We've won a contract to build a robot vacuum cleaner for a large appliance brand, 200,000 a year, for homes with hard floors and short-pile rugs. They reopen terms with us every year, so I want motors, bearings and switches that we can buy from more than one maker. It should clean by wandering about on its own; nobody is asking for maps or an app.

It has to go under furniture that stands 100 mm off the floor. Keep the body within 355 mm across (soft bristles may stick out) and the whole thing under 3.5 kg. I need at least 0.25 m/s, 1 kPa of suction, and dirt picked up along skirting boards. It must notice a 5 N touch anywhere across its front half, stop short of stairs when driving forward, and stop its drives when somebody picks it up. The dirt container holds at least 0.35 litre and empties without tools. People must also be able to clear hair off the brushes without opening the body.

The brand supplies the battery: 14.4 V, 36 Wh, 70 × 37.5 × 37.5 mm, 210 g, with a lead. It has to last 100 minutes, which means a mean draw of 21 W, and be replaceable with a screwdriver. Their dock is fixed too. It has two contacts 84 mm apart, 51 mm behind the robot's nose and 10 mm above the floor, gives 19 V at up to 0.6 A, and sends a 38 kHz infrared beacon. The shells round the battery and electronics must be UL 94 V-0.

---

## What the brief fixes

A 36 Wh pack at 21 W lasts 36 / 21 = 1.71 h, or 103 minutes. That leaves 3% in hand, so power matters more than space. I work with a 3.0 kg robot, which weighs 29 N. The worst wheel case is that whole weight on one wheel.

The dock contacts sit near the nose, so the robot docks nose first. The body is 320 mm across and 89 mm high, with its floor 10 mm up.

## Where the large things go

From nose to rear come the caster, battery, drive wheels, roller and bin. The main board lies above the battery. The blower sits above the roller, where its top is at 81 mm under a ceiling at 81.5 mm.

| Choice | Taken | Alternative, and why it loses |
|---|---|---|
| Finding the way | Bumper and infrared sensors | A scanning turret makes a map nobody asked for, and has only 11 mm of height left |
| Wheel motor | At the pivot of a swing arm that is also the gearbox | In line with the axle: motor, encoder and leads would travel 21 mm up and down with the wheel, where at the pivot they only turn |
| Blower | Fixed in the body | In the bin: its 66 × 20 mm scroll takes 68 cm³ of dirt room, and puts electrics in a tub that people rinse |

## Wheels that stay on the floor

Each arm is 52.6 mm long and swings 25°, which lets the wheel drop 21 mm. Standing, the arm rests on a stop, so the spring needn't carry the robot. The spring's rate is 0.42 N/mm. Stretched 21.8 mm it pulls 9.2 N at 26.5 mm above the pivot, which gives 9.2 × 26.5 / 51.8 = 4.7 N at the wheel.

Three spur stages give 42/12 × 46/12 × 50/12 = 55.9:1. The motor's 4.7 mN m becomes about 0.2 N m at 92% a stage, or 6 N of push at each 66 mm wheel. The motor's 5,000 rpm allows 89 rpm at the wheel; I run it at 83, which is 0.29 m/s.

Driving forward also pushes the arm down. At 0.2 N m it stays on its stop if the wheel carries 9.6 N, about a third of the weight. Toward the 0.6 N m peak the arm can leave its stop and lift the body, if the tyre grips that well. That stays open: a lifted body can trip the drop switch and stop the drives, so the wheel bridges' 1.2 A limit must come down until the arm stays put, and climbing onto rugs be tested with it.

At that peak the last mesh carries 0.6 / 0.0175 = 34 N. On teeth 4.6 mm wide of module 0.7 that is about 35 MPa (form factor 0.3), over half of acetal's yield of about 65 MPa, so only for short loads; gear life is to be tested. The axle is weakest at its 4 mm wheel seat, whose shoulder is 3.5 mm from the wheel's middle. With the whole weight on one wheel and half as much sideways at the tyre, it sees 29 × 3.5 + 14.5 × 33 = 580 N mm, or 92 MPa. Doubled for the notch, that stays under the yield of cold-worked C10C, about 300 MPa; daily running, at half the load, stays under its fatigue limit of about 160 MPa.

## Getting dirt off the floor and in from the edges

Two side brushes sweep 122 mm circles, which reach about 38 mm past the rim diagonally. Their inner edges overlap the roller's path. Straight to the side, the body's width ends 160 − 100 = 60 mm from their axis: 100 mm circles would stop 10 mm short of it, and these pass it by 1 mm. That takes tufts cut to 53.5 mm. The parts list still has 52.5 mm, of which 49.5 mm stand out of the hub, 13.8 mm above the floor: they end at 12.3 + √(49.5² − 13.8²) = 59.8 mm. When a wheel hangs, the tips can brush its tyre by just under 1 mm, and give way. The roller turns at 8,100 / 6.72 = 1,205 rpm, and its bristles reach 1.2 mm past a hard floor. Its motor gives 8 × 6.72 × 0.84 = 45 mN m there, if the three meshes and the bearings lose no more than 16%, which is to be tested.

The drive end runs in two ball bearings. The idle end has a plain block that comes out with the roller. Rimmed end caps keep hair away from both.

The impeller's tip runs at 42 m/s at 15,000 rpm. With a pressure coefficient of 0.5, 1.2 × 42² × 0.5 gives about 1.1 kPa before duct losses.

## A bin that seals and still slides

Two foam gaskets, 4 mm thick, close to 2.8 mm against the bin's front. Their 990 mm² at 10 kPa push it out with 10 N, and a hook on the lid holds it. The bin can go 1 mm further in, so the hook has room to snap. With the bin out, its lid swings up with filter and screen and leaves an open tub.

## Feeling furniture, stairs and hands

The bumper slides 4 mm against two springs, or swings about one of two pegs when hit on a flank. A vane breaks an optical beam after 2 mm. Head-on, the springs then push back with 2 × 0.18 × 8.2 = 3.0 N.

Three sensors look down at the floor, one at the nose and one 59.5° to each side. Two more look down beside the bin, 46 mm behind the wheels' axles; without them the robot could back over a stair and fall on someone. At 0.29 m/s they leave the controller 0.16 s to stop the wheels. A microswitch on each wheel housing reports a hanging wheel. The arm takes its lever to 6.8 mm, and the latest trip point is 7.3 mm, so 0.5 mm is left for moulding tolerance.

## Materials and processes at 200,000 a year

| Pieces | Material | Process and what it asks |
|---|---|---|
| Chassis, top shell, bumper and its strip, bin release, wheel housings, roller tray and gearbox housing, blower duct, hatch | PC-ABS V0 | Injection moulding; main walls 1.5 to 3.6 mm, draft, and leaning faces where steel shuts on steel |
| Wheel gear cases and covers | PA6-GF30, V-0 grade | Injection moulding; stiff seats for pins and bushes |
| Gears | Acetal and PA6 in turn | Three-plate moulds; like never runs on like |
| Bin, lid, windows, button, top plate | PC, V-0 grades | Injection moulding, polished where seen or looked through |
| Roller core, brush hubs | ABS | Moulded, drilled, then tufted with nylon |
| Tyre, lid seal | TPE | Moulded; the tyre over its hub |
| Axles, caster stem, headed pins | Steel C10C | Cold headed and knurled; axle journals ground |
| Gaskets, flap, scraper | Foam, EPDM | Die cut from strip |
| Charging pads | Brass C260 | Stamped, nickel plated, legs folded over in the chassis |
| Springs, guard wires | Stainless steel 304 | Coiled or bent |

Wheel and roller motors are common 370 and 385 frames. Bearings, bushes, pins and screws are standard sizes. Blower and side gearmotors come as complete units.

## Leads

Every lead plugs into the main board. Wheel leads leave beside the arm's pivot, so 25° of swing hardly moves them. The battery lead is 110 mm long, so the pack can lie beside its bay while it is still plugged in.

## Building and opening it

The chassis is the tray for nearly everything. Sensors, side gearmotors, wheel arms with their housings, roller tray with its roller, duct, blower and boards go in from above; the guard is on before the tray. The caster enters from below and its stem from above. The bin slides in, eight screws from below hold the top shell, and then the bumper and its strip go on.

Battery and side brushes then go in from underneath; the top plate comes last. The user opens two latches for the roller, one screw for each side brush and two for the battery.

## Check against the brief

| Target | Verdict |
|---|---|
| 355 mm across, under 100 mm | Met: 320 and 89 mm |
| 3.5 kg | Not shown yet: 3.0 kg is a budget, so the pieces' masses must be added up and the robot weighed |
| 0.25 m/s | Met: 0.29 m/s at rated load |
| 1 kPa | To be tested; duct losses could use up the margin, and then the blower needs a larger or faster impeller |
| 100 minutes | Missed with every drive at rated output: 24 W before losses gives under 90. A shunt on the main board measures the pack's whole draw, electronics included, and the controller must be programmed to hold it to a mean of 21 W, which gives 103, slowing only the roller, as the brief needs the wheels' and blower's speed. At rated output the other drives' 24 − 7 = 17 W leaves 4 W for the roller, all losses and electronics. The blower draws 0.9 A, or 13 W, which takes 3 W of that, and the last 1 W can't cover the other motors' losses. Unless the measured mean loads are low enough, a more efficient blower and wheel motors are needed; run time and what a slower roller costs on rugs are to be tested |
| 0.35 litre | About 0.4 litre under and round the screen; usable filling to be tested |
| Skirting boards | Missed by 0.2 mm when driving alongside, as long as the tufts are cut to 52.5 mm: they reach 59.8 mm from their axis, and 160 − 100 = 60 mm are needed. They must be cut to 53.5 mm; then they reach 61 mm, and the board if the flank is within 1 mm of it. From further off, the brushes reach the board when the robot meets it at an angle or turns against it; pick-up to be tested in both cases. The bristles also reach under the charging pads and can lie on the dock's contacts, so docking is to be tested too |
| 5 N touch | Springs need 3.0 N at most; friction to be tested |
| Stairs | To be tested, forward, where the nose sensor looks down 47 mm ahead of the caster's roller and leaves 0.16 s too, and in reverse, above all at stair corners |
| Stop when lifted | To be tested at the switch's tolerance limit |
| Emptying and hair | Met: bin without tools, brushes without opening the body |
| Battery and dock | Met: two hatch screws; pads 84 mm apart, 51 mm behind the nose, 10.1 mm up; two receivers for the 38 kHz beacon; charging at 16.8 V × 0.5 A = 8.4 W of the dock's 11.4 W. The brand must still confirm its lead's length and plug; charging with bristles under the pads to be tested |
| V-0 shells | Chassis, hatch and top shell are specified in PC-ABS V0, whose rating must be confirmed at their walls, 2 mm in the hatch. The button, sensor windows, bin, lid and wheel gear cases, which close openings in them, and the top plate would miss it in plain PC, PA6-GF30 or acrylic, so they are specified in V-0 grades of PC and PA6-GF30. They don't count as met until each grade's rating is confirmed at its wall thickness, which goes down to 1.1 mm in the floor sensors' windows and to 0.9 mm at the open end of the wheel gear cases' motor sleeves; infrared through the windows is to be tested |
| More than one maker | Met for wheel and roller motors and bearings; missed for side gearmotors and blower until second units are approved; switches to be confirmed |

The thin points are the strip along skirting boards, run time on rugs, suction, and reversing, where only two sensors watch for stairs. The stair tests and the V-0 ratings hold up its release for safety, pick-up along skirting boards, suction and run time because the brief isn't met without them.

design.py (build123d, millimetres) builds the pieces and their assembly, and ends with product, the parts list, where each made piece names the folder of its shop programs. Its other words: bodies: what moves as one, the first standing still; joins: how the copies of a body hold; joints: a tree, each at 0 in the pose drawn; stops: copies that meet at the end of a range; couples: gears, screws, belts and cables; followers: pushed along until they touch; rolls: how it runs on the floor; springs: their two ends; cables: drawn only; order: each copy with the way it comes from, and how far; show: about six seconds of the product at work; along: threaded on before the wire is fixed; limbs: a latch, tab or flap that bends as part of its piece; yearly: how many are made in a year; spec: the ratings, loads, sizes and flows of such a product; drives: what moves each axis; tools: tool points with their payload. Part 1 of 4:

FILE: design.py
"""Round robotic vacuum cleaner: two sprung drive wheels, a caster, two side brushes, a chevron roller, a blower and a rear bin.

The nose points to -y, the robot's left is +x. Copy 1 of a pair is the left one.
"""
from functools import cache
from math import acos, asin, cos, degrees, hypot, pi, radians, sin, sqrt, tan

from build123d import *


# Moulding
WALL = 3
RIB = 2
DRAFT = 1
RIB_DRAFT = 0.6
SHUT_OFF = 3
COVE, RIB_COVE, THIN_COVE = WALL / 2, RIB / 2, 0.8  # inside corners have half of their wall as radius
GAP = 0.3
LEAD_IN = 0.3
OUT = 200  # well outside the body
PILOT, CLEAR, BOSS = 2.4, 3.2, 6.8  # for ST2.9 thread-forming screws
SMALL_PILOT, SMALL_CLEAR = 1.8, 2.4  # for ST2.2
SIDES = (1, -1)

# Body
R_BODY = 160
HEIGHT = 89
Z_BASE = 10
Z_FLOOR = Z_BASE + WALL
R_FLAT = 125
R_SLOPE, Z_SLOPE = 144, 18
Z_RIM = 19.5
Z_SEAM = Z_RIM + WALL
R_STEP, R_LEDGE = 142, 149
Z_STRIP = 23
Z_LEDGE = Z_STRIP + GAP
Z_SHELF = Z_LEDGE + WALL
R_NOSE = 148.7  # inner front wall
Z_JOINT = 58  # where chassis and top shell meet
Y_FLANK = 4.7
Y_BULKHEAD, Z_RIBS = -13, 36
Z_DECK = 84.5
Z_CEILING = Z_DECK - WALL
Z_SHELL_RIBS = 78.2
R_CROWN = 142.5
R_PLATE, PLATE = 136.5, 4
GATE_POCKET = (9, 5, 0.8)  # in the deck, under the top plate's gate
SCREW_WELLS = [(59.6, -26.7, 8.2), (89.5, -72.4, 8.2), (143, -7, 7.2), (117, 92.5, 8.2)]  # x, y, diameter
VENT_ANGLES = range(106, 125, 3)  # blower exhaust in the left rear wall

# Start button
Y_BUTTON, BUTTON_D, BEZEL_D = -95, 20, 30
BUTTON_TRAVEL = 0.25
Z_BUTTON_FLANGE = Z_CEILING - 0.5  # free of the shell, so that the switch is never held down

# Bumper
Y_BUMPER = -2
BUMPER_TRAVEL = 4
R_BUMPER_IN = 156.4
R_STRIP = 147
R_WINDOW, Z_WINDOW, Y_WINDOW = 157.7, (34, 65), -20
STRIP_SCREWS = [(45, -149.5), (124, -95), (156.2, -11)]
Z_STRIP_SCREW = 21.6
PEG_ANGLE, R_PEG, PEG_D = 38, 149, 3.6  # a push on one flank swings the bumper about the other flank's peg
PEG = (R_PEG * sin(radians(PEG_ANGLE)), -R_PEG * cos(radians(PEG_ANGLE)))
Z_PEG_LUG = Z_SHELF + 2.3
X_BUMPER_SPRING, Y_BUMPER_SPRING, Z_BUMPER_SPRING = 33, (-151.5, -131.5), 34
X_VANE, Y_BUMP_SWITCH, Z_BUMP_SWITCH = 58, -124, 27
BUMP_SWITCH, BUMP_SLOT = (13.8, 6, 13), 5
BUMP_SWITCH_EAR = 8
NEST, NEST_WALL, NEST_PLAY = (6, 3, 2.5), 1.5, 0.15  # how far it reaches along the switch's front, along its side, and up

# Sensors: angles from the nose
CLIFF_ANGLES = (0, 59.5, -59.5)
R_CLIFF, Z_CLIFF = 146.3, 19
REAR_CLIFF_ANGLES, R_REAR_CLIFF, Z_REAR_CLIFF = (111, -111), 147.5, 17  # beside the bin, for reversing
CLIFF_LENS = (22, 6.4, 6.1)
CLIFF_BOARD = (22, 9)
CLIFF_BAFFLE = (1.5, 3.6, 6.6)  # between sender and receiver
OBSTACLE_ANGLES = (0, 24, -24, 48, -48)
R_OBSTACLE, Z_OBSTACLE = 145.4, 52.2
OBSTACLE_BOARD = (27, 11)
DOCK_ANGLES, DOCK_BOARD = (13, -13), (14, 11)  # receivers of the dock's beacon, in line with the obstacle sensors
SENSOR_PCB, CLIFF_LEAD = 1.2, 1.5

# Battery and charging pads
Y_BATTERY = -61
HATCH, X_HATCH_SCREW, HATCH_EAR = (78.6, 42), 43, 10.4
Y_HATCH_RIB, Z_HATCH_RIB = 16.5, Z_BASE + RIB + 2.8  # under the pack's round corners
BAY, Z_BAY = (75.4, 39.6), 51.7
BAY_FOOT = 5.4  # the bay's wall flares so far at the floor, over the hatch's rebate
PACK = (70, 37.5, 37.5)  # four 18650 cells, two by two, wrapped with their protection board
PACK_PAD = (60, 26, 3)  # foam on the hatch
POCKET, Z_POCKET = (48, 36), 57.6  # over the pack, for its lead and plug
PACK_SOCKET_AT, PACK_PITCH = (21, -51), 3.96  # JST VH, side entry, under the main board
PACK_PLUG, X_PACK_PLUG, PLUG_TRAVEL = (13.4, 11.8, 10), 15.3, 8
Y_PACK_LEAD, Z_PACK_LEAD = -76, 56.2
Z_PACK = Z_BAY - 0.05
PAD_AT, PAD, PAD_T, PAD_LEG = (42, -109), (20.5, 15.7), 0.3, 5
Z_PAD_RECESS, Z_PLINTH = 11.1, 10.4

# Caster
Y_CASTER, CASTER_WELL, Z_CASTER_WELL = -108, 50, 36
CASTER_TRAIL, CASTER_D, CASTER_W = 8.5, 24, 20.5
CASTER_PIN = (3, 28)
PIN_MOUTH, Z_PIN_LIP, PIN_LEAD_IN = 2.54, 10.7, 20  # of the pin's seats: width, where the lead-in ends, and its angle
PIN_CATCH, X_PIN_CATCH, Z_PIN_CATCH = 1.6, 12.8, 18  # thickness, outer side and root of the seats' fingers
CATCH_SLOT, CATCH_COVE = 1.5, 0.4  # the slots beside them, at their wide end
STEM_D, Z_STEM, STEM_END_PLAY = 4, (29, 57.6), 0.6  # greased
Y_CASTER_SENSOR = -93  # it sees the roller's printed sectors pass, and so that the robot moves

# Side brushes
BRUSH_AT, DISH_R = (100, -93), 33.5
Z_HUB, HUB_R = 9, 13.3
SIDE_TUFTS, SIDE_TUFT_D, SIDE_TUFT_L, SIDE_TUFT_DROOP = 12, 2.6, 52.5, 24  # drawn reaching 61 from the axis, just past the body's width, which takes tufts cut to 53.5
SIDE_TUFT_BEND = 7.9  # the floor bends the tips up by so much
SIDE_TUFT_AT, SIDE_TUFT_DEPTH = (12.3, 4.8), 3  # radius and height where a tuft leaves its hub
SQUARE_POST = 5
SIDE_MOTOR_OFFSET, SIDE_MOTOR_EAR, SIDE_MOTOR_TERMINAL, SIDE_MOTOR_H = 28, 20.5, 11, 33.5

# Drive wheels
X_WHEEL, Y_AXLE = 108.5, 7
WHEEL_D, WHEEL_W, RIM_D = 66, 15.6, 57
TREAD_BLOCKS, TREAD_DEPTH = 20, 1.8
Z_AXLE = WHEEL_D / 2
WHEEL_WELL = [(99, -59.6), (131.8, -59.6), (135.6, -53), (135.6, 29), (122, 30), (122, 46.6), (99, 46.6)]
Y_OPENING = -35.2
X_ARM, Z_PIVOT = 117, 42
DROP = 25  # degrees: 21 mm at the wheel
Z_ROOF = 60.5
HOUSING_SCREWS = [(106, -67, 90), (91.5, -24, 0), (130, 37.5, 270), (143.5, 14, 180)]  # x, y, way to the wall

# Wheel gearbox, 55.9 : 1
PINION, SHIFT, BACKLASH = 12, 0.3, 0.1
WHEEL_STAGES = [(0.5, 42), (0.6, 46), (0.7, 50)]  # module, teeth of the larger gear
S_FIRST, S_SECOND, ARM = (sum(m * (PINION + z) / 2 for m, z in WHEEL_STAGES[:k]) for k in (1, 2, 3))
ARM_TILT = degrees(asin((Z_PIVOT - Z_AXLE) / ARM))
Y_PIVOT = Y_AXLE - ARM * cos(radians(ARM_TILT))
CASE_WALL, CASE_DEPTH = 1.7, 12.4
CASE_R = (14, 20.7)
CASE_SCREWS = [(-9.5, 0), (37, 18.6), (37, -18.6)]
SLEEVE_D, STUB_D = 27.2, 6
GEAR_PIN, PIN_SEAT, GEAR_BORE = 2, 1.98, 2.15  # the pins are shut in by the covers, and all gears run in grease
WHEEL_PIN_L, WHEEL_PIN_FEET, Z_PIN_BOSS = 16, (0.7, -1.3), 4.2
BUSH, BUSH_SEAT = (5, 8, 4), 7.95
AXLE_D, AXLE_END_D, AXLE = 4.96, 4, (-12.5, -5, 16)  # wheel end, shoulder, outer end
AXLE_COLLAR, AXLE_CONE = (6.6, 2.2, 3.4), 0.9  # diameter, from, to: the output gear is pressed against it
PRESS = 0.06
LUG, X_LUG, LUG_REACH = (6, 3.5), 127.65, 26.5
Y_ANCHOR = 24
WHEEL_MOTOR = (24.4, 30.8, 2, 17)  # 370 frame: can, length, shaft, screw pitch
WHEEL_SHAFT, Z_WHEEL_PINION, ENCODER_PLUG = 7.6, 2.4, 9
FINGER, X_FINGER = 2, 119.2  # on the lug; it takes the drop switch's lever from 11 to 6.8, through its trip band of 8.5 +- 1.2
DROP_SWITCH_AT, DROP_SWITCH_T, DROP_SWITCH_PEGS = (117, -28.6), 5.8, 6.5
LEVER_TIP, DROP_SWITCH_TRAVEL = (-5.2, 11), 4.5

# Roller and guard; their pieces are measured from the roller's middle in x only
X_ROLLER, Y_ROLLER, Z_ROLLER = -3, 29, 18.5
ROLLER_PHASE = -35.5
CORE_D, CORE_BORE, CORE_HALF, BLADE_R = 23, 14.6, 69, 14
BITE = 1.2  # the tips reach so far past a hard floor, and bend
ROLLER_R, TUFT_D, TUFT_DEPTH, TUFT_PRESS = Z_ROLLER + BITE, 2, 3.2, 0.04
TUFT_PITCH, TUFT_TWIST, TUFTS_A_SIDE, TUFT_ROWS = 3.3, 6, 20, (2.5, 122.5, 242.5)
BAR_TUFT, BAR_ROOM = 8, 1.2  # the guard's wires pass after this tuft, where the pitch is so much wider
CAP_FLANGE, CAP_RIM, SQUARE_DRIVE = 1.5, 3.5, 5.3
ROLLER_PIN, ROLLER_PIN_SEAT = (3, 16), 6
BLOCK, BLOCK_W = (71, 80.5), 14
GUARD_HALF, Y_GUARD = 85, (2.5, 67)
MOUTH_HALF, Y_MOUTH = 75.5, (9.4, 47.7)
X_BAR = (BAR_TUFT + 0.5) * TUFT_PITCH + BAR_ROOM / 2
Y_BAR, Z_BAR, BAR_D, BAR_BEND, Z_BAR_END = (6.5, 51.2), 4.4, 1.2, 1.8, 10.6
LATCH_RECESS, Y_LATCH, Z_LATCH = (37.7, 54.7), 60.5, 13.5
X_KNOB, KNOB, LATCH_TRAVEL = 42.2, (4.4, 5.6), 4.5
X_BOLT, X_HOOK, LATCH_RAMP = 29, 31.4, 1.6  # tips of bolt and hook, and the slope of their ramps
KNOB_NECK, KNOB_KEY = 4.2, 0.8  # the neck keys into the bolt
LATCH_SPRING, Z_LATCH_SPRING = (52, 66), 15.3
SCRAPER, SCRAPER_NOTCH, SCRAPER_LEAN, SCRAPER_FOOT = (148, 11.5, 1), (3, 5.7), 12, (46.2, 0.1)

# Roller tray and drive, 6.7 : 1
CHAMBER_R, Z_TRAY = 20.3, 19
TRAY_ENDS = (-73, 79.2)
TRAY_SCREWS = [(25, -2), (90, 58)]
ROLLER_STAGE, ROLLER_MODULE, IDLER, ROLLER_GEAR = (0.5, 44), 0.7, 28, 22
S_IDLER = ROLLER_MODULE * (ROLLER_GEAR + IDLER) / 2
S_STEP = S_IDLER + ROLLER_MODULE * (IDLER + PINION) / 2
S_MOTOR = S_STEP + ROLLER_STAGE[0] * (ROLLER_STAGE[1] + PINION) / 2
TRAIN_ANGLE = 45
DRIVE_WALL, DRIVE_DEPTH = 1.5, 7.9
DRIVE_FACE, DRIVE_PIN = -1, (-0.5, 10)  # face of the thicker floor; foot and length of the gears' pins
HUB_BEARING, Z_HUB_BEARING = (10, 15, 4), -2.3  # 6700-2RS, in the floor
STUB_BEARING, Z_STUB_BEARING = (5, 8, 2.5), 6.1  # MR85, in the cover
ROLLER_SHAFT, Z_ROLLER_PINION = 7.8, 2.3
Z_IDLER, Z_GEAR_END, THRUST_D, END_PLAY = 1.9, 7.3, 4.6, 0.2  # idler and step gear run against bosses
GATE_R, GATE_GROOVE = 4.5, (3, 0.4)  # they are gated outside the bosses; width and depth of the groove that faces the gate
DRIVE_SCREWS = [(19, 17), (19, -17), (S_MOTOR + 17, 0)]
ROLLER_MOTOR = (27.7, 38, 2.3, 16)  # 385 frame: can, length, shaft, screw pitch

# Air path
DUCT_WALL, Y_PORT, FOAM = 3, 68.2, 4  # soft PU foam, 10 kPa at 30 %: the two gaskets push on the bin with 10 N
INLET_W, Z_INLET = 70, (22, 37.5)
OUTLET_W, Z_OUTLET = 48, (46, 66)
FAN_AT, FAN_R, FAN_EYE, Z_FAN, FAN_H = (5, 10), 33, 28, 59, 20
FAN_EARS = [(38 * cos(radians(a)), 38 * sin(radians(a))) for a in (30, 150, 270)]
Z_DUCT, Z_DUCT_TOP, DUCT_FRONT = 43, 57.6, -22.5
DUCT_SCREWS = [(32, 3), (-32, 3)]

# Bin
Y_BIN, BIN_HALF, Y_FLARE = 71, 96, 119
BIN_OVERTRAVEL = 1  # it can be pushed in so far past the place where it latches
Z_BIN, BIN_UPPER, Z_RUNNER = 70, 98.9, 25  # it widens at a shoulder, which runs on the chassis
BIN_LEAD_IN, Z_BIN_OPENING = 3, 79
BIN_DIMPLE, X_BIN_NOTCHES = (77, 135), (-62, 0, 62)
Z_SCREEN, FILTER, Y_FILTER = 40, (130, 44, 11), 103  # 0.4 litres lie under and round the screen
MESH, SCREEN_TAB, Z_SCREEN_RIM = (128, 42, 0.3), (26, 13), 7.5
FILTER_FOAM, FILTER_GAP, Z_FILTER_FOAM = 3, 2.1, (0.5, 6.8)  # one band grips in the screen, one in the lid
BOX_WALL, Z_BOX, Z_BOX_PORT = 2.4, 47.8, (53, 63)  # the filter's box, under the lid
SEAL_H, SEAL_SEAT, SEAL_BEND = 3.5, 2.1, 0.45
Z_LID_SEAL = Z_BIN - SEAL_H - 0.2
FLAP, FLAP_ROOT, Z_FLAP = (INLET_W + 5, 18, 0.5), 4, Z_INLET[1] + 0.5
BIN_FRONT = 0.85 * WALL  # the front wall at its top
Y_HINGE, Z_HINGE, X_EAR, LID_OPEN = Y_BIN + WALL, Z_BIN + WALL, (BIN_UPPER - WALL, BIN_UPPER), 120
X_KNUCKLE, KNUCKLE_L, LID_PIN = X_EAR[0] - 0.4, 8, (2.5, 11)
RELEASE_HALF, Z_RELEASE = 27, 76
Y_RELEASE_PIVOT, RELEASE_TURN, X_RELEASE_ARM, X_RELEASE_LUG = 90, 3, (20.4, 23.4), (15, 20)
Y_CATCH, Z_CATCH, Y_RELEASE_SPRING, Z_RELEASE_SPRING = 136.6, 79, 148, (Z_HINGE - 1, 84)

# Main board
BOARD, Y_BOARD, Z_BOARD, PCB = (120, 88), -78, 62, 1.6
BOARD_SCREWS = [(31, -48), (19, -106)]
Y_REAR_SOCKETS, Y_FRONT_SOCKETS, X_SIDE_SOCKETS = -39.5, -116, 54.5
SOCKETS = {  # x, y
    "blower": (0, Y_REAR_SOCKETS), "roller": (-42, Y_REAR_SOCKETS),
    "charge": (0, Y_FRONT_SOCKETS), "front cliff": (-9.5, Y_FRONT_SOCKETS), "front obstacle": (9.5, Y_FRONT_SOCKETS), "caster": (-19, Y_FRONT_SOCKETS),
    **{f"{hand} {name}": (side * x, y) for hand, side in zip(("left", "right"), SIDES) for name, (x, y) in {
        "dock": (29, Y_FRONT_SOCKETS), "front obstacle": (39, Y_FRONT_SOCKETS), "bump": (49, Y_FRONT_SOCKETS), "obstacle": (X_SIDE_SOCKETS, -107),
        "cliff": (X_SIDE_SOCKETS, -97), "brush": (X_SIDE_SOCKETS, -86), "drop": (X_SIDE_SOCKETS, -75), "wheel": (X_SIDE_SOCKETS, -58), "rear cliff": (X_SIDE_SOCKETS, -42)}.items()},
}
Z_BOARD_TOP = Z_BOARD + PCB
Z_SWITCH_TOP = Z_BOARD_TOP + 5

ADD, CUT, KEEP = Mode.ADD, Mode.SUBTRACT, Mode.INTERSECT
ARC = "arc"
ALONG_X = Plane.YZ  # sketch in y, z
ALONG_Y = Plane.XZ  # sketch in x, z; its normal points to the nose, -y


# Sketches and features

def outline(*points, radius=0):
    """A closed outline; a point marked ARC is the middle of an arc between its neighbours."""
    if sum(a[0] * b[1] - a[1] * b[0] for a, b in zip(points, (*points[1:], points[0]))) < 0:
        points = points[::-1]
    edges = []
    for before, point, after in zip((points[-1], *points), points, (*points[1:], points[0])):
        if ARC in point:
            edges.append(Edge.make_three_point_arc(before, point[:2], after))
        elif ARC not in after:
            edges.append(Edge.make_line(point, after))
    with BuildSketch() as sketch:
        add(Face(Wire(edges)))
        if radius:
            fillet(sketch.vertices(), radius)
    return sketch.sketch


def cove(x, y, way, radius=RIB_COVE):
    """Points of an outline that round a wall's foot at x, y: down the wall, and out along the floor the given way."""
    sag = radius * (1 - sqrt(0.5))
    return [(x, y + radius), (x + way * sag, y + sag, ARC), (x + way * radius, y)]


def rect(x0, x1, y0, y1, radius=0):
    return outline((x0, y0), (x1, y0), (x1, y1), (x0, y1), radius=radius)


def centred(width, height, radius=0, at=(0, 0)):
    return rect(at[0] - width / 2, at[0] + width / 2, at[1] - height / 2, at[1] + height / 2, radius)


def rounds(d, *places):
    with BuildSketch() as sketch:
        with Locations(*(places or [(0, 0)])):
            Circle(d / 2)
    return sketch.sketch


def slot(a, b, width):
    with BuildSketch() as sketch:
        SlotCenterPoint(((a[0] + b[0]) / 2, (a[1] + b[1]) / 2), b, width)
    return sketch.sketch


def merged(*sketches, less=()):
    with BuildSketch() as sketch:
        for part in sketches:
            add(part)
        for part in less:
            add(part, mode=CUT)
    return sketch.sketch


def both(sketch):
    """A sketch and its mirror image on the other side of the robot."""
    return merged(sketch, sketch.mirror(Plane.YZ))


def grown(sketch, by):
    with BuildSketch() as larger:
        add(sketch)
        if by:
            offset(amount=by, kind=Kind.INTERSECTION)
    return larger.sketch


def pairs(places):
    return [(side * p[0], p[1]) for p in places for side in SIDES]


def pad(sketch, start, end, draft=0, mode=ADD, on=Plane.XY, rim=0):
    """Extrudes a sketch from start to end along the plane's normal; the draft narrows it toward the end, and rim rounds it there."""
    with BuildPart() as prism:
        extrude(sketch, amount=abs(end - start), taper=draft)
        if rim:
            fillet(prism.edges().group_by(Axis.Z)[-1], rim)
    add(on.offset(start) * (prism.part if end > start else prism.part.mirror(Plane.XY)), mode=mode)


def lathe(*points, mode=ADD, on=Plane.XY):
    """Revolves an outline of (radius, height) about the plane's normal."""
    with BuildPart() as ring:
        revolve(Plane.XZ * outline(*points), Axis.Z)
    add(on * ring.part.rotate(Axis.Z, 90), mode=mode)


def bored(d, mouth, floor, *places, lead=LEAD_IN):
    """Holes along z, each with a lead-in at its mouth."""
    cone = lead if floor > mouth else -lead
    with Locations(*(places or [(0, 0)])):
        lathe((0, mouth), (d / 2 + lead, mouth), (d / 2, mouth + cone), (d / 2, floor), (0, floor), mode=CUT)


def corners(inside=True, x=(-OUT, OUT), y=(-OUT, OUT), z=(-OUT, OUT)):
    """The sharp inside corners of the piece in hand, or its sharp outside edges, that have their middle within these limits."""
    normals, found = {}, []
    for face in faces():
        for edge in face.edges():
            middle = edge @ 0.5
            if all(low <= v <= high for v, (low, high) in zip(middle, (x, y, z))):
                normal = face.normal_at(middle)
                turn = normals.setdefault(edge, normal).cross(normal).dot(edge % 0.5)
                if (turn if inside else -turn) > 0.5:
                    found.append(edge)
    return ShapeList(found)


def radial(edge):
    """How far an edge's middle lies from the z axis."""
    return hypot(*tuple(edge @ 0.5)[:2])


def level(z):
    return z - 0.05, z + 0.05


def facing(*angles):
    """Turns what is drawn at the nose round to these angles."""
    return Locations(*(Rot(0, 0, angle) for angle in angles))


def between(outer, inner, t):
    """The outline at depth t of a wall, from its outer and inner face."""
    return [(a[0] + (b[0] - a[0]) * t / WALL, a[1] + (b[1] - a[1]) * t / WALL, *a[2:]) for a, b in zip(outer, inner)]


def teeth(module, count, shift, turn=0):
    """Involute spur teeth, 20 degrees; a tooth lies on +x unless they are turned by a part of the pitch."""
    pressure, pitch = radians(20), module * count / 2
    base, tip, root = pitch * cos(pressure), pitch + module * (0.9 + shift), pitch - module * (1.2 - shift)
    half = (pi / 2 + 2 * shift * tan(pressure) - BACKLASH) / count + tan(pressure) - pressure

    def flank(k, r, way):
        roll = acos(min(base / r, 1))
        angle = 2 * pi * (k + turn) / count + way * (half - tan(roll) + roll)
        return r * cos(angle), r * sin(angle)

    foot = max(base, root)
    middle = 0.6 * foot + 0.4 * tip
    points = []
    for k in range(count):
        rising = [flank(k, foot, -1), (*flank(k, middle, -1), ARC), flank(k, tip, -1)]
        falling = [flank(k, tip, 1), (*flank(k, middle, 1), ARC), flank(k, foot, 1)]
        points += [flank(k, root, -1), *rising, *falling, flank(k, root, 1)] if root < base else rising + falling
    return outline(*points)


# Chassis

def hatch_outline(grow):
    ears = slot((-X_HATCH_SCREW, 0), (X_HATCH_SCREW, 0), HATCH_EAR + 2 * grow)
    return Pos(0, Y_BATTERY) * merged(centred(HATCH[0] + 2 * grow, HATCH[1] + 2 * grow, 4 + grow), ears)


def hatch_ears(grow, inner):
    return both(slot((inner, Y_BATTERY), (X_HATCH_SCREW, Y_BATTERY), HATCH_EAR + 2 * grow))


def lead_pocket(grow):
    """The room over the pack, with a channel along the front to the end where the lead leaves it."""
    half, rear = POCKET[0] / 2, Y_BATTERY + POCKET[1] / 2
    front, end, channel = Y_BATTERY - BAY[1] / 2 + 0.8, BAY[0] / 2 - 0.55, Y_PACK_LEAD + 4.5
    with BuildSketch() as pocket:
        add(grown(outline((-half, front), (end, front), (end, channel), (half, channel), (half, rear), (-half, rear)), grow))
        fillet(pocket.vertices(), COVE + grow / 2)
    return pocket.sketch


def wheel_well(grow=0, radius=0):
    """The radius rounds all corners but the one that points inward."""
    with BuildSketch() as well:
        add(grown(outline(*WHEEL_WELL), grow))
        if radius:
            fillet(well.vertices().sort_by_distance((*WHEEL_WELL[4], 0))[1:], radius)
    return well.sketch


def guard_outline(grow=0):
    front, rear = Y_GUARD
    corners = [(-GUARD_HALF, rear), (-GUARD_HALF, front + 6), (10 - GUARD_HALF, front), (GUARD_HALF - 4, front), (GUARD_HALF, front + 4), (GUARD_HALF, rear)]
    return grown(outline(*corners), grow)


def bin_outline(grow=0, play=0):
    """The foot of the bin in plan: parallel sides that flare into the rear wall; play moves it forward."""
    half = [(BIN_HALF + grow, Y_BIN - play), (BIN_HALF + grow, Y_FLARE - play / 2), (BIN_HALF + 8 + grow, Y_FLARE + 7.5 - play / 2), (BIN_HALF + 8 + grow, OUT)]
    return outline(*half, *[(-x, y) for x, y in reversed(half)])


def belly(t):
    """The air under the plain floor, grown by t."""
    with BuildPart() as air:
        lathe((0, 0), (OUT, 0), (OUT, Z_RIM + t), (R_BODY - 4, Z_RIM + t), (R_SLOPE - 0.2 * t, Z_SLOPE + t), (R_FLAT - 0.2 * t, Z_BASE + t), (0, Z_BASE + t))
    return air.part


def ledge(t):
    """The step over the bumper's strip, grown by t."""
    with BuildPart() as air:
        pad(rounds(2 * OUT), 0, Z_LEDGE + t)
        lathe((0, 0), (R_STEP - t - 0.3, 0), (R_STEP - t + 0.1, Z_LEDGE + t), (0, Z_LEDGE + t), mode=CUT)
        fillet(air.edges().filter_by(GeomType.CIRCLE).group_by(Axis.Z)[-1].sort_by(SortBy.RADIUS)[0], THIN_COVE)
        pad(rect(-OUT - 5, OUT + 5, -OUT - 5, Y_FLANK + t + 0.4), -1, Z_JOINT, DRAFT, KEEP)
    return air.part


def wells(t):
    """The wells of the caster and of the screws, grown by t."""
    with BuildPart() as air:
        pad(rounds(CASTER_WELL + 0.4 + 1.6 * t, (0, Y_CASTER)), 1, Z_CASTER_WELL + t, DRAFT, rim=COVE + 0.5 * t)
        for x, y, d in SCREW_WELLS:
            pad(rounds(d + 1.2 * t, (x, y), (-x, y)), 1, Z_JOINT - WALL + t, RIB_DRAFT)
    return air.part


def recesses(t):
    """Battery bay with the rebate for its hatch, recesses round the charging pads, dishes for the side brushes and finger scoop at the roller's idle end, grown by t."""
    thin = 0.8 * t
    recess = outline((29.4, -95 + t), (27.2 - 0.7 * t, -96 + 0.7 * t, ARC), (26.7 - t, -98.4), (27.6 - t, Y_CASTER, ARC), (20 - t, -133), (58 + t, -133),
                     (58 + t, -98), (57.1 + 0.7 * t, -95.9 + 0.7 * t, ARC), (55, -95 + t))
    with BuildPart() as air:
        pad(centred(BAY[0] + 2 * thin, BAY[1] + 2 * thin, 1.6 + thin, (0, Y_BATTERY)), 1, Z_BAY + thin, RIB_DRAFT, rim=RIB_COVE + 0.5 * t)
        pad(lead_pocket(thin), Z_BAY - 3, Z_POCKET + thin, DRAFT, rim=RIB_COVE + 0.5 * t)
        pad(hatch_outline(GAP + 0.3 * t), 1, Z_BASE + RIB + 0.3 * t)
        pad(hatch_ears(GAP + 0.2 + thin, X_HATCH_SCREW - 6), 1, Z_BASE + 4.4 + thin, DRAFT)
        pad(both(recess), 1, Z_PAD_RECESS + t)
        with Locations(*pairs([BRUSH_AT])):
            lathe((0, 1), (DISH_R + 0.8 + 0.8 * t, 1), (DISH_R + 0.8 + 0.8 * t, Z_BASE - 1 + 0.6 * t), (25.5 + 0.6 * t, 17.6 + 0.8 * t, ARC), (15 + 0.3 * t, Z_LEDGE + t), (0, Z_LEDGE + t))
        pad(rounds(80 + 2 * t, (22.5, -26.5)), X_ROLLER + GUARD_HALF - 2, WHEEL_WELL[0][0] + 1, on=ALONG_X)
    return air.part


@cache
def underside(t):
    """The air under the chassis, grown by t: 0 gives the outer face and WALL the inner one."""
    with BuildPart() as air:
        add([belly(t), ledge(t), wells(t), recesses(t)])
    return air.part


def wheel_collar():
    """The wall round the left wheel's opening, with the lower halves of the arm's bearings."""
    with BuildSketch() as outside:
        add(wheel_well(2.4, RIB_COVE + RIB))
        fillet(outside.vertices().sort_by_distance((*WHEEL_WELL[4], 0))[0], RIB)
    with BuildPart() as collar:
        pad(outside.sketch, Z_BASE + 1, Z_PIVOT, RIB_DRAFT)
        pad(wheel_well(GAP - 0.1, COVE + GAP), Z_PIVOT + 1, Z_BASE, RIB_DRAFT, CUT)
        arm_bearings()
    return collar.part


def collar_bosses():
    """The left wheel housing's bosses, and the webs that tie them and the side screw's well to the collar."""
    with BuildPart() as bosses:
        for x, y, way in HOUSING_SCREWS:
            with Locations(Location((x, y), way)):
                pad(rounds(BOSS), Z_BASE + 1, Z_PIVOT, RIB_DRAFT)
                pad(rect(0, 6.5, -1.1, 1.1), Z_BASE + 1, Z_PIVOT - 1, RIB_DRAFT)
        side_x, side_y, _ = SCREW_WELLS[2]
        pad(centred(4, 6.4, at=(side_x - 4.4, side_y)), Z_BASE + 1, Z_PIVOT - 1, RIB_DRAFT)
        pad(rect(side_x - 6, side_x - 2, side_y - 19, side_y), Z_BASE + 1, Z_SHELF + 1, RIB_DRAFT)  # where collar and ledge would leave a slit
    return bosses.part


def arm_bearings():
    pad(rounds(SLEEVE_D + 0.1, (Y_PIVOT, Z_PIVOT)), X_WHEEL - 14, X_WHEEL, mode=CUT, on=ALONG_X)
    pad(rounds(STUB_D + 0.4, (Y_PIVOT, Z_PIVOT)), X_LUG, X_LUG + 12, mode=CUT, on=ALONG_X)


def housing_gaps():
    """Where the corners of the wheel housings reach into the front walls."""
    return both(rect(128, R_LEDGE + 3, WHEEL_WELL[0][1] - 4, WHEEL_WELL[0][1] + 13))


def floor_ribs():
    """Bulkhead and ribs that tie battery bay, screw wells, wheel wells and bin bay together."""
    half, (x_well, _, _), (x_rear, y_rear, _) = RIB / 2 + 0.1, SCREW_WELLS[0], SCREW_WELLS[3]
    bay_rear, bay_side = Y_BATTERY + BAY[1] / 2 + 1, BAY[0] / 2 + 1
    with BuildSketch() as plan:
        add([rect(x - half, x + half, front, Y_BULKHEAD) for x, front in ((x_well, Y_BATTERY + 10), (20, bay_rear))])
        add([rect(bay_side, x_well + half, Y_BATTERY + 10, Y_BATTERY + 10 + 2 * half), rect(0, WHEEL_WELL[0][0] - 1, Y_BULKHEAD - half, Y_BULKHEAD + half)])
        junctions = plan.vertices().filter_by_position(Axis.X, 10, x_well + RIB)
        fillet([v for v in junctions if v.X > bay_side + 1 or v.Y > bay_rear + 1], COVE)
        add([rect(BIN_UPPER + 1.5, end, y - half, y + half) for y, end in ((Y_BIN + 1, 132), (y_rear, x_rear))])
    with BuildPart() as ribs:
        pad(both(plan.sketch), Z_BASE + 1, Z_RIBS, RIB_DRAFT)
    return ribs.part


def nose_wall():
    """The wall behind the bumper, with the sensors' grooves and the seats of the bumper's springs."""
    spring_front, spring_rear = Y_BUMPER_SPRING
    with BuildPart() as wall:
        inner = R_NOSE - 2.4
        lathe((inner - RIB_COVE, Z_LEDGE + 1), (R_NOSE, Z_LEDGE + 1), (R_NOSE - 0.35, Z_JOINT), (R_NOSE - 2.05, Z_JOINT), *cove(inner, Z_SHELF, -1))
        pad(rect(-OUT, OUT, -OUT, Y_FLANK + RIB), Z_LEDGE, Z_JOINT + 1, DRAFT, KEEP)
        for angles, (width, height) in ((OBSTACLE_ANGLES, OBSTACLE_BOARD), (DOCK_ANGLES, DOCK_BOARD)):
            half = width / 2
            with facing(*angles):
                pad(both(rect(half - 2, half + 2.3, -R_OBSTACLE - 1.9, -R_OBSTACLE + 2.4)), Z_LEDGE + 1, Z_JOINT, RIB_DRAFT)
                pad(rect(1 - half, half - 1, -OUT, -R_STEP + 3), Z_JOINT + 1, Z_OBSTACLE - 8, DRAFT, CUT)
                pad(centred(width + 0.6, SENSOR_PCB + 0.45, at=(0, -R_OBSTACLE - SENSOR_PCB / 2)), Z_JOINT + 1, Z_OBSTACLE - height / 2, RIB_DRAFT, CUT)
        with facing(*CLIFF_ANGLES):
            pad(rect(-12.2, 12.2, -OUT, -R_STEP + 3), Z_JOINT + 1, Z_LEDGE, RIB_DRAFT, CUT)
        pad(both(rect(X_BUMPER_SPRING - 6.2, X_BUMPER_SPRING + 6.2, spring_front + 9.5, spring_rear + 2.2)), Z_BASE + 1, Z_BUMPER_SPRING + 4, RIB_DRAFT)
        pad(both(rect(X_BUMPER_SPRING - 4.2, X_BUMPER_SPRING + 4.2, -OUT, spring_rear + 0.15, THIN_COVE)), Z_JOINT - 8, Z_BUMPER_SPRING - 3.6, RIB_DRAFT, CUT)
        pad(both(rect(X_BUMPER_SPRING - 3.7, X_BUMPER_SPRING + 3.7, spring_front + 11.5, spring_rear - 2, THIN_COVE)), Z_BUMPER_SPRING, Z_BASE, RIB_DRAFT, CUT)
        pad(housing_gaps(), Z_JOINT + 1, Z_PIVOT, DRAFT, CUT)
        pad(both(rect(X_VANE - 3.6, X_VANE + 3.6, -OUT, Y_BUMP_SWITCH)), Z_JOINT + 1, Z_BUMP_SWITCH + 3.8, DRAFT, CUT)
    return wall.part


def bin_bay():
    """Bulkhead and side walls of the bin, with lead-ins."""
    x, y, end = BIN_UPPER + 0.3, Y_BIN - BIN_OVERTRAVEL, Y_FLARE - BIN_LEAD_IN
    half = [(x, y), (x, end - 8), (x + BIN_LEAD_IN, end), (x + BIN_LEAD_IN + 2.2, end - 0.8), (x + 2.4, end - 8.4), (x + 2.4, y - 2.6)]
    with BuildSketch() as walls:
        add(outline(*half, *[(-a, b) for a, b in reversed(half)]))
        fillet(walls.vertices().filter_by_position(Axis.Y, end - 9, end - 7), WALL)
        fillet(walls.vertices().group_by(Axis.Y)[0], RIB)
    with BuildPart() as bay:
        pad(walls.sketch, Z_BASE + 1, Z_BIN - WALL, RIB_DRAFT)
        pad(centred(INLET_W + 2 * DUCT_WALL + 3, 10, at=(X_ROLLER, y)), Z_BIN, Z_TRAY - 0.6, DRAFT, CUT)
    return bay.part


def bin_runners():
    """They carry the bin's shoulders, and have lead-ins."""
    with BuildPart() as runners:
        pad(both(rect(BIN_HALF + 0.6, BIN_UPPER + 1.5, Y_BIN - BIN_OVERTRAVEL - 1, Y_FLARE)), Z_BASE + 1, Z_RUNNER, RIB_DRAFT)
        ramp = outline((Y_FLARE - 8, Z_RUNNER), (Y_FLARE + 1, Z_RUNNER), (Y_FLARE + 1, Z_RUNNER - BIN_LEAD_IN - 0.5))
        pad(ramp, -OUT, OUT, mode=CUT, on=ALONG_X)
    return runners.part


def rear_lip():
    """It locates the top shell."""
    r = R_BODY - WALL - GAP
    with BuildPart() as lip:
        lathe((r - RIB, Z_RIM + 1), (r, Z_RIM + 1), (r - 0.2, Z_SEAM + 3), (r - RIB + 0.2, Z_SEAM + 3))
        pad(rect(-OUT, OUT, Y_FLANK + 5, Y_FLARE - 10), Z_RIM, Z_JOINT, DRAFT, KEEP)
    return lip.part


def side_motor_screws():
    return pairs([(BRUSH_AT[0] - SIDE_MOTOR_OFFSET, BRUSH_AT[1] + way * SIDE_MOTOR_EAR) for way in SIDES])


def chassis_bosses():
    """Places, foot, top and depth of hole of the chassis's screw bosses."""
    return [
        (side_motor_screws(), Z_BASE + 1, Z_SHELF, 8.5),
        ([(X_ROLLER + x, y) for x, y in pairs(TRAY_SCREWS)], Z_BASE + 1, Z_TRAY, 7),
        (pairs([(X_VANE, Y_BUMP_SWITCH + BUMP_SWITCH_EAR)]), Z_BASE + 1, Z_BUMP_SWITCH, 13),
        (pairs(BOARD_SCREWS[:1]), Z_BAY + 1, Z_BOARD, 9.5),
        (pairs(BOARD_SCREWS[1:]), Z_CASTER_WELL + 1, Z_BOARD, 22),
    ]


def peg_pocket():
    """It seats the left peg of the bumper's strip in front, and widens to the rear so that the peg runs free."""
    r, x, y = PEG_D / 2 + 0.2, PEG[0], PEG[1] + 0.1
    rear = y + BUMPER_TRAVEL + r + 0.8
    return outline((x - r, y), (x, y - r, ARC), (x + r, y), (x + r + 1.2, rear), (x - r - 1.2, rear))


def peg_lugs():
    """They hold the pegs' pockets, and the bumper lands on their fronts."""
    x, y = PEG
    return both(rect(x - 5.5, x + 5.5, -OUT, y + 9) & rounds(2 * R_BUMPER_IN, (0, BUMPER_TRAVEL)))


def bump_switch_nests():
    """An angle round the outer front corner of each bump sensor keeps it from turning about its screw."""
    x, y = X_VANE + BUMP_SWITCH[0] / 2 + NEST_PLAY, Y_BUMP_SWITCH - BUMP_SWITCH[1] / 2 - NEST_PLAY
    return both(merged(rect(x - NEST[0], x + NEST_WALL, y - NEST_WALL, y + NEST[1]), less=[rect(0, x, y, 0)]))


def down_sensors():
    """The faces of the sensors that look down: three at the floor in front, one at the caster's roller, and two at the floor behind the wheels."""
    return [*(Rot(0, 0, angle) * Pos(0, -R_CLIFF, Z_CLIFF) for angle in CLIFF_ANGLES), Pos(0, Y_CASTER_SENSOR, Z_CASTER_WELL),
            *(Rot(0, 0, angle) * Pos(0, -R_REAR_CLIFF, Z_REAR_CLIFF) for angle in REAR_CLIFF_ANGLES)]


def flank_seats():
    """Where the top shell's flanks stand on the floor."""
    return both(rect(R_LEDGE + 0.1, OUT, 0, Y_FLANK + WALL + 2))


def chassis_openings():
    (inner, _), _, (outer, _), *rear = WHEEL_WELL
    with BuildPart() as openings:
        pad(both(grown(outline((inner, Y_OPENING - 0.2), (outer, Y_OPENING - 0.2), *rear, radius=1.5), GAP)), Z_PIVOT + 1, 1, RIB_DRAFT)
        pad(Pos(X_ROLLER, 0) * guard_outline(GAP), 1, Z_TRAY - 1)
        pad(bin_outline(0.5, BIN_OVERTRAVEL), 1, Z_SEAM + 1)
        pad(both(rect(104.3, 108.2, 49.8, 59)), 1, Z_TRAY)
        pad(flank_seats(), Z_SHELF + 1, Z_SEAM, SHUT_OFF)
        pad(both(peg_pocket()), Z_STRIP - 3, Z_SHELF + 0.3, RIB_DRAFT)
        pad(merged(*(centred(1.2, PAD_LEG + 0.6, at=(x + way * (PAD[0] / 2 - 0.2), y)) for x, y in pairs([PAD_AT]) for way in SIDES)), 1, Z_TRAY)
        pad(rounds(10, *pairs([BRUSH_AT])), Z_STRIP, Z_SHELF + 1)
        # the battery's socket hangs through the roof of its bay, with room to draw the plug
        x, y = PACK_SOCKET_AT
        pad(rect(X_PACK_PLUG - PACK_PLUG[0] - PLUG_TRAVEL - 2, x + 2.6, y - 7, y + 7, 1), Z_BOARD, Z_POCKET - 1, RIB_DRAFT)
        bore, top = STEM_D / 2 + 0.12, Z_STEM[1] - STEM_END_PLAY
        lathe((0, Z_CASTER_WELL - 1), (bore, Z_CASTER_WELL - 1), (bore, top - 0.4), (bore + 0.4, top), (0, top), on=Plane((0, Y_CASTER, 0)))
        with Locations(*down_sensors()):
            pad(centred(CLIFF_LENS[0] + 0.4, CLIFF_LENS[1] + 0.4, 1.2), Z_SHELF - Z_CLIFF + 0.5, 1.5, DRAFT)
            pad(centred(CLIFF_LENS[0] + 1.6, 3), Z_SHELF - Z_CLIFF + 0.5, CLIFF_LENS[2], SHUT_OFF)  # room for the lens's gate
            pad(cliff_windows(0.15), -1, 2)
        with facing(*CLIFF_ANGLES):
            pad(centred(4.8, 1, at=(0, -R_STEP - 0.6)), Z_CLIFF - 1, Z_CLIFF + 0.7)
        # screw holes
        pad(rounds(CLEAR, *pairs(SCREW_WELLS)), Z_JOINT - 4, Z_JOINT + 1)
        pad(rounds(PILOT, *pairs([(X_HATCH_SCREW, Y_BATTERY)])), Z_BASE + 4, Z_BASE + 14, RIB_DRAFT)
        pad(rounds(PILOT, *pairs(HOUSING_SCREWS)), Z_PIVOT + 0.1, Z_PIVOT - 20, RIB_DRAFT)
        for places, _, top, depth in chassis_bosses():
            pad(rounds(PILOT, *places), top + 0.1, top - depth, RIB_DRAFT)
    return openings.part


def chassis_frame():
    """The floor as a solid with all that stands on it, and the coves at their feet."""
    collar, bosses = wheel_collar(), collar_bosses()
    with BuildPart() as front:
        add([belly(WALL - 0.1), ledge(WALL)])
        fillet(corners(y=(-OUT, 0)), COVE)
    with BuildPart() as frame:
        add([belly(WALL), wells(WALL), collar, collar.mirror(Plane.YZ), floor_ribs(), bin_bay()])
        fillet([edge for edge in corners(z=(Z_BASE, Z_RIBS - 1)) if radial(edge) < R_SLOPE - 0.7], RIB_COVE)
        add([front.part, recesses(WALL), bosses, bosses.mirror(Plane.YZ)])
        pad(centred(BAY[0] + 2 * BAY_FOOT, BAY[1] + 2 * BAY_FOOT, BAY_FOOT + 1, (0, Y_BATTERY)), Z_FLOOR - 0.5, Z_FLOOR + WALL, 45)
        ribs_at_bay = corners(x=(-X_HATCH_SCREW, X_HATCH_SCREW), y=(Y_BATTERY + 9, Y_BULKHEAD), z=(Z_SEAM, Z_RIBS - 5))
        caster_foot = corners(x=(-CASTER_WELL / 2 - 4, CASTER_WELL / 2 + 4), y=(-R_FLAT, Y_CASTER_SENSOR - 2), z=level(Z_PAD_RECESS + WALL))
        over_scoop = corners(x=(GUARD_HALF + 5, WHEEL_WELL[0][0] - 1), y=(Y_AXLE + 10, Y_ROLLER), z=(Z_FLOOR + 1, Z_TRAY))
        fillet(ribs_at_bay + caster_foot + over_scoop, THIN_COVE)
    return frame.part

def fitting_coves():
    """Where ribs, lugs, posts, bosses, spring seats and runners meet the floor and the walls."""
    rib_tops = [edge for edge in corners(z=level(Z_RIBS)).filter_by(GeomType.LINE) if edge.length > 3]
    lugs = [edge for edge in corners(y=(-OUT, PEG[1] + 9), z=level(Z_PEG_LUG)) if edge.length > 10]
    ears = [edge for edge in corners(x=(2 - X_HATCH_SCREW, X_HATCH_SCREW - 2), y=(Y_BATTERY - 9, Y_BATTERY + 9), z=(Z_BASE + 6, Z_BASE + 8)) if edge.length > 4]
    posts = [edge for edge in corners(y=(-OUT, BRUSH_AT[1] + 10), z=level(Z_SHELF)) if 3.5 < edge.length < 4.2 and R_STEP + 1.5 < radial(edge) < R_STEP + 2]
    boss_feet = [edge for edge in corners(y=(-OUT, 0), z=level(Z_FLOOR)).filter_by(GeomType.CIRCLE) if edge.radius < 4]
    runners = corners(x=(-BIN_HALF - 1, BIN_HALF + 1), y=(Y_BIN - BIN_OVERTRAVEL - 0.2, Y_BIN), z=(Z_FLOOR + 2, Z_RUNNER - 1))
    fillet(rib_tops + lugs + ears + posts + boss_feet + runners, THIN_COVE)
    front, rear = Y_BUMPER_SPRING
    for side in SIDES:
        seat = corners(x=(side * X_BUMPER_SPRING - 6.5, side * X_BUMPER_SPRING + 6.5), y=(front + 10.5, rear + 2.5), z=(Z_FLOOR, Z_BUMPER_SPRING))
        fillet([edge for edge in seat if abs(edge.center().X - side * X_BUMPER_SPRING) > 5.9 or edge.center().Y > rear], THIN_COVE)


def make_chassis():
    sensor_block = (CLIFF_LENS[0] + 3.6, CLIFF_LENS[1] + 4, 3)
    with BuildPart() as bosses:
        for places, foot, top, _ in chassis_bosses():
            pad(rounds(BOSS, *places), foot, top, RIB_DRAFT)
        pad(both(slot((X_HATCH_SCREW - 3, Y_BATTERY), (X_HATCH_SCREW, Y_BATTERY), 6)), Z_BASE + 5, Z_BASE + 16, DRAFT)
        pad(rounds(STEM_D + 5.4, (0, Y_CASTER)), Z_CASTER_WELL + 1, Z_STEM[1] - STEM_END_PLAY, DRAFT)
        pad(centred(*sensor_block, (0, Y_CASTER_SENSOR)), Z_CASTER_WELL + 1, Z_CASTER_WELL + Z_SHELF - Z_CLIFF, DRAFT)
        pad(peg_lugs(), Z_SHELF, Z_PEG_LUG, DRAFT)
    with BuildPart() as blocks:
        # ribs at the battery's ends, plinths of the charging pads, blocks of the cliff sensors with a blank behind the outer ones, and beads round the brushes' hubs
        pad(merged(*(both(rect(PACK[0] / 2 + 0.35, BAY[0] / 2 + 1.5, Y_BATTERY + y - 1.1, Y_BATTERY + y + 1.1)) for y in (-8, 8))), Z_BAY + 0.5, Z_BAY - 30, RIB_DRAFT)
        pad(both(centred(27.3, 23, 2.5, PAD_AT)), Z_PAD_RECESS + WALL - 0.2, Z_PLINTH, SHUT_OFF)
        with facing(*CLIFF_ANGLES):
            pad(centred(*sensor_block, (0, -R_CLIFF)), Z_SHELF, Z_CLIFF, DRAFT)
        with facing(*REAR_CLIFF_ANGLES):  # these stand out on both sides of the floor
            for end in (Z_REAR_CLIFF, Z_REAR_CLIFF + Z_SHELF - Z_CLIFF):
                pad(centred(*sensor_block, (0, -R_REAR_CLIFF)), Z_RIM + 0.5, end, DRAFT)
        with facing(70.5, -70.5):
            pad(rect(-16, 16, -R_STRIP, -R_STEP + 1.5, 1), Z_LEDGE + 0.5, Z_LEDGE - 1.5, SHUT_OFF)
        with Locations(*pairs([BRUSH_AT])):
            lathe((HUB_R + 0.9, Z_LEDGE + 0.5), (HUB_R + 1.1, Z_LEDGE - 2), (HUB_R + 2.2, Z_LEDGE - 2), (HUB_R + 2.4, Z_LEDGE + 0.5))
        pad(bump_switch_nests(), Z_SHELF - 0.5, Z_BUMP_SWITCH + NEST[2], DRAFT, rim=LEAD_IN)
    with BuildPart() as chassis:
        # floor: full round behind the bumper, set back under it
        rear = merged(rounds(2 * R_BODY), less=[rect(-OUT, OUT, -OUT, Y_FLANK)])
        pad(merged(rear, rounds(2 * R_LEDGE), peg_lugs()), Z_BASE - 1, Z_BIN)
        add(chassis_frame(), mode=KEEP)
        add([nose_wall(), bin_runners(), rear_lip(), bosses.part])
        caster_sensor = corners(x=(-sensor_block[0] / 2, sensor_block[0] / 2), y=(Y_CASTER_SENSOR - 6, Y_CASTER_SENSOR + 6), z=level(Z_CASTER_WELL + WALL))
        fillet([foot for foot in corners(z=(Z_BASE + 1, OUT)) if foot.is_closed] + caster_sensor, THIN_COVE)
        fitting_coves()
        add(underside(0), mode=CUT)
        add(blocks.part)
        add(chassis_openings(), mode=CUT)
        with Locations(*down_sensors()):
            pad(centred(*CLIFF_BAFFLE[:2]), 1, CLIFF_BAFFLE[2], RIB_DRAFT)
    return chassis.part


def cliff_windows(grow):
    """Sender's and receiver's window, either side of a bar."""
    reach = CLIFF_LENS[0] / 2 - 3.2
    return merged(slot((-reach, 0), (reach, 0), 5 + 2 * grow), less=[centred(2 - 2 * grow, 10)])


def make_cliff_lens():
    length, width, height = CLIFF_LENS
    with BuildPart() as lens:
        pad(centred(length + 0.3, width + 0.3, 1.1), height, 0, DRAFT)
        pad(centred(length - 2, width - 2, 0.6), height, 1.2, DRAFT, CUT)
        pad(cliff_windows(0), 0, -1.2)
        pad(centred(CLIFF_BAFFLE[0] + 0.4, CLIFF_BAFFLE[1] + 0.4), 0, 1.2, mode=CUT)
    return lens.part


def make_sensor_board(size):
    with BuildPart() as board:
        pad(centred(*size), 0, SENSOR_PCB)
    return board.part


def make_cliff_board():
    return make_sensor_board(CLIFF_BOARD)


def make_obstacle_board():
    return make_sensor_board(OBSTACLE_BOARD)


def make_dock_board():
    return make_sensor_board(DOCK_BOARD)


def pack_pins(d):
    return rounds(d, *[(0, k * PACK_PITCH) for k in (-1, 0, 1)])


def make_main_board():
    with BuildPart() as board:
        pad(centred(*BOARD, 3), 0, PCB)
        pad(rounds(CLEAR, *[(x, y - Y_BOARD) for x, y in pairs(BOARD_SCREWS)]), 0, PCB, mode=CUT)
        pad(Pos(PACK_SOCKET_AT[0], PACK_SOCKET_AT[1] - Y_BOARD) * pack_pins(1.7), 0, PCB, mode=CUT)
    return board.part


def make_battery_hatch():
    screws = pairs([(X_HATCH_SCREW, Y_BATTERY)])
    with BuildPart() as hatch:
        pad(hatch_outline(0), Z_BASE, Z_BASE + RIB)
        pad(rounds(HATCH_EAR - 0.8, *screws), Z_BASE + 1, Z_BASE + 4.4, DRAFT)
        pad(merged(*(centred(PACK[0], 1.2, at=(0, Y_BATTERY + way * Y_HATCH_RIB)) for way in SIDES)), Z_BASE + 1, Z_HATCH_RIB)
        pad(rounds(2.6, (0, Y_BATTERY + Y_HATCH_RIB)), Z_BASE + 1, Z_HATCH_RIB, DRAFT)  # it takes the gate
        pad(rounds(6.4, *screws), Z_BASE, Z_BASE + 2.6, mode=CUT)
        pad(rounds(CLEAR, *screws), Z_BASE, Z_BASE + 5, mode=CUT)
    return hatch.part


def make_battery_pad():
    with BuildPart() as foam:  # it holds the pack against the roof of its bay
        pad(centred(*PACK_PAD[:2], 2), 0, PACK_PAD[2])
    return foam.part


PAD_RISE = Z_PAD_RECESS + WALL - Z_PLINTH
PAD_TAB = 3


def make_charging_pad(folded=True):
    """The contact plate; its two legs pass through the floor and are folded over it."""
    x, t = PAD[0] / 2, PAD_T
    inner, outer = t * (1 - sqrt(0.5)), 2 * t * (1 - sqrt(0.5))
    start = [(x - 2 * t, -t), (x - outer, outer - t, ARC), (x, t)]
    finish = [(x - t, t), (x - t - inner, inner, ARC), (x - 2 * t, 0)]
    top = PAD_RISE
    fold = [(x, top - t), (x - outer, top + t - outer, ARC), (x - 2 * t, top + t), (x - PAD_TAB, top + t), (x - PAD_TAB, top), (x - 2 * t, top), (x - t - inner, top - inner, ARC), (x - t, top - t)]
    straight = [(x, pad_leg_length()), (x - t, pad_leg_length())]
    with BuildPart() as contact:
        pad(centred(PAD[0] - 4 * t, PAD[1], 1.2), -t, 0)
        pad(both(outline(*start, *(fold if folded else straight), *finish)), -PAD_LEG / 2, PAD_LEG / 2, on=ALONG_Y)
    return contact.part


def pad_leg_length():
    return PAD_RISE - PAD_T + 0.75 * pi * PAD_T + PAD_TAB - 2 * PAD_T


# Top shell

def crown(t, r_edge, z_foot, r_inner=None):
    """The side wall and rounded rim at depth t, from the foot up and in to the rim's inner edge."""
    outer = [(R_BODY, z_foot), (R_BODY - 0.6, 78), (155.8, 85), (154.8, 85.3), (154.4, 86.1), (149.5, 88.15, ARC), (r_edge + 1, HEIGHT), (r_edge, HEIGHT)]
    inner = [(r_inner or R_BODY - WALL, z_foot), (r_inner or R_BODY - 0.6 - WALL, 77.3), (153.6, 83.5), (152.8, 84.2), (150.8, 85.7), (147.5, 86.1, ARC), (r_edge + 1, 86.3), (r_edge, 86.3)]
    return between(outer, inner, t)


@cache
def shell_skin(t):
    """The top shell as a solid, shrunk by t: 0 gives the outer face and WALL the inner one."""
    foot = Z_SEAM - t
    edge = R_CROWN - 1.5 + 0.9 * t
    with BuildPart() as rear:
        lathe((0, foot), *crown(t, edge, foot), (edge - 0.3, Z_DECK - t), (0, Z_DECK - t))
        pad(rect(-OUT, OUT, Y_FLANK + t, OUT), foot - 1, HEIGHT + 1, RIB_DRAFT, KEEP)
    with BuildPart() as skin:
        lathe((0, foot), (R_NOSE + 0.1 - 0.9 * t, foot), (R_NOSE - 0.6 - 0.9 * t, Z_DECK - 3 - 0.4 * t), (R_NOSE - 2.7 - 0.5 * t, Z_DECK - t), (R_CROWN + 1.3, Z_DECK - t), (0, Z_DECK - t))
        add(rear.part)
    return skin.part


def release_notch():
    with BuildPart() as notch:
        pad(rect(-RELEASE_HALF - 0.8, RELEASE_HALF + 0.8, 0, OUT), Z_BIN, HEIGHT + 1, DRAFT)
        pad(rounds(2 * R_CROWN - 5.4), Z_BIN, HEIGHT + 1, mode=CUT)
    return notch.part


def bin_opening():
    with BuildPart() as opening:
        pad(centred(2 * (BIN_UPPER + BIN_LEAD_IN + 0.8), OUT, at=(0, Y_BIN + OUT / 2)), 10, Z_BIN_OPENING, RIB_DRAFT)
    return opening.part


@cache
def shell_openings():
    """What is left open behind the bumper and for the exhaust; the edges lean, for the mould to shut on."""
    with BuildPart() as openings:
        pad(rounds(2 * R_NOSE + 5.4), 10, Z_JOINT, SHUT_OFF)
        pad(grown(housing_gaps(), 2), 10, Z_ROOF + 8, SHUT_OFF)
        with facing(*VENT_ANGLES):
            pad(rect(-3.1, 3.1, -OUT, -R_LEDGE + 3), 10, 48, SHUT_OFF)
    return openings.part


def make_top_shell():
    bosses, button = pairs(SCREW_WELLS), Plane((0, Y_BUTTON, 0))
    with BuildPart() as skids:  # they keep the bin down on its runners, and lead it in
        pad(both(rect(44, 46, Y_BIN, R_BODY)), HEIGHT, Z_HINGE + 0.2, DRAFT)
        pad(outline((136, Z_HINGE + 0.2), (149.5, Z_BIN_OPENING), (OUT, Z_BIN_OPENING), (OUT, Z_BIN), (136, Z_BIN)), -OUT, OUT, mode=CUT, on=ALONG_X)
        add(shell_skin(WALL / 2), mode=KEEP)
    with BuildPart() as ribs:
        for x0, x1, y0, y1 in [(-140, 140, -47, -45.4), (-133, 133, 57, 58.6), (-128, 128, -73.2, -71.6), (58.8, 60.4, -134.5, 122), (-60.4, -58.8, -134.5, 122), (-0.8, 0.8, 57, 86)]:
            pad(rect(x0, x1, y0, y1), Z_CEILING + 1, Z_SHELL_RIBS, DRAFT)
        pad(both(centred(8, 1.8, at=(DROP_SWITCH_AT[0], DROP_SWITCH_AT[1] - 2))), Z_CEILING + 1, Z_ROOF + DROP_SWITCH_T + 0.2, RIB_DRAFT)  # keeps the drop switch on its pegs
        pad(rect(-12, 12, Y_CATCH, Y_CATCH + 2.4), Z_CEILING + 1, Z_CATCH, DRAFT)
        pad(rounds(BOSS, *bosses[:-2]), Z_CEILING + 1, Z_JOINT, RIB_DRAFT)
        pad(rounds(BOSS, *bosses[-2:]), HEIGHT - 2.4, Z_JOINT, RIB_DRAFT)
        side_x, side_y, _ = SCREW_WELLS[2]
        pad(both(centred(3.6, 5, at=(side_x + 2.4, side_y))), Z_CEILING + 0.5, Z_JOINT, RIB_DRAFT)
    with BuildPart() as shell:
        add(shell_skin(0))
        add(shell_skin(WALL), mode=CUT)
        add([shell_openings(), bin_opening(), release_notch()], mode=CUT)
        add([ribs.part, skids.part])
        pad(rounds(PILOT, *bosses), Z_JOINT, Z_CEILING - 1, RIB_DRAFT, CUT)
        with facing(70, 25, -25, -70):  # glides that carry the bumper
            pad(rect(-4, 4, -R_CROWN - 3, -R_CROWN - 1), Z_DECK - 1, Z_DECK + 1.4, SHUT_OFF)
        # bead round the top plate
        lathe((R_PLATE + GAP, Z_DECK - 1), (R_PLATE + 1.5, Z_DECK - 1), (R_PLATE + 1.4, Z_DECK + PLATE - 1), (R_PLATE + GAP + 0.1, Z_DECK + PLATE - 1))
        pad(centred(*GATE_POCKET[:2], 1, (0, R_PLATE - GATE_POCKET[1] / 2)), Z_DECK, Z_DECK - GATE_POCKET[2], SHUT_OFF, CUT)
        # dished bezel of the start button
        lathe((0, Z_DECK - 1), (BEZEL_D / 2, Z_DECK - 1), (BEZEL_D / 2 - 0.1, Z_DECK + PLATE + 0.2), (BEZEL_D / 2 - 1.2, Z_DECK + PLATE + 0.2), (BUTTON_D / 2 + 0.5, Z_DECK + 1), (0, Z_DECK + 1), on=button)
        pad(rounds(BUTTON_D + 0.5, (0, Y_BUTTON)), Z_CEILING - 1, HEIGHT, mode=CUT)
    return shell.part


def make_top_plate():
    with BuildPart() as plate:
        lathe((0, 0), (R_PLATE, 0), (R_PLATE - 0.05, PLATE - 0.7), (R_PLATE - 0.7, PLATE), (0, PLATE))
        pad(rounds(BEZEL_D + 0.5, (0, Y_BUTTON)), 0, PLATE, mode=CUT)
    return plate.part
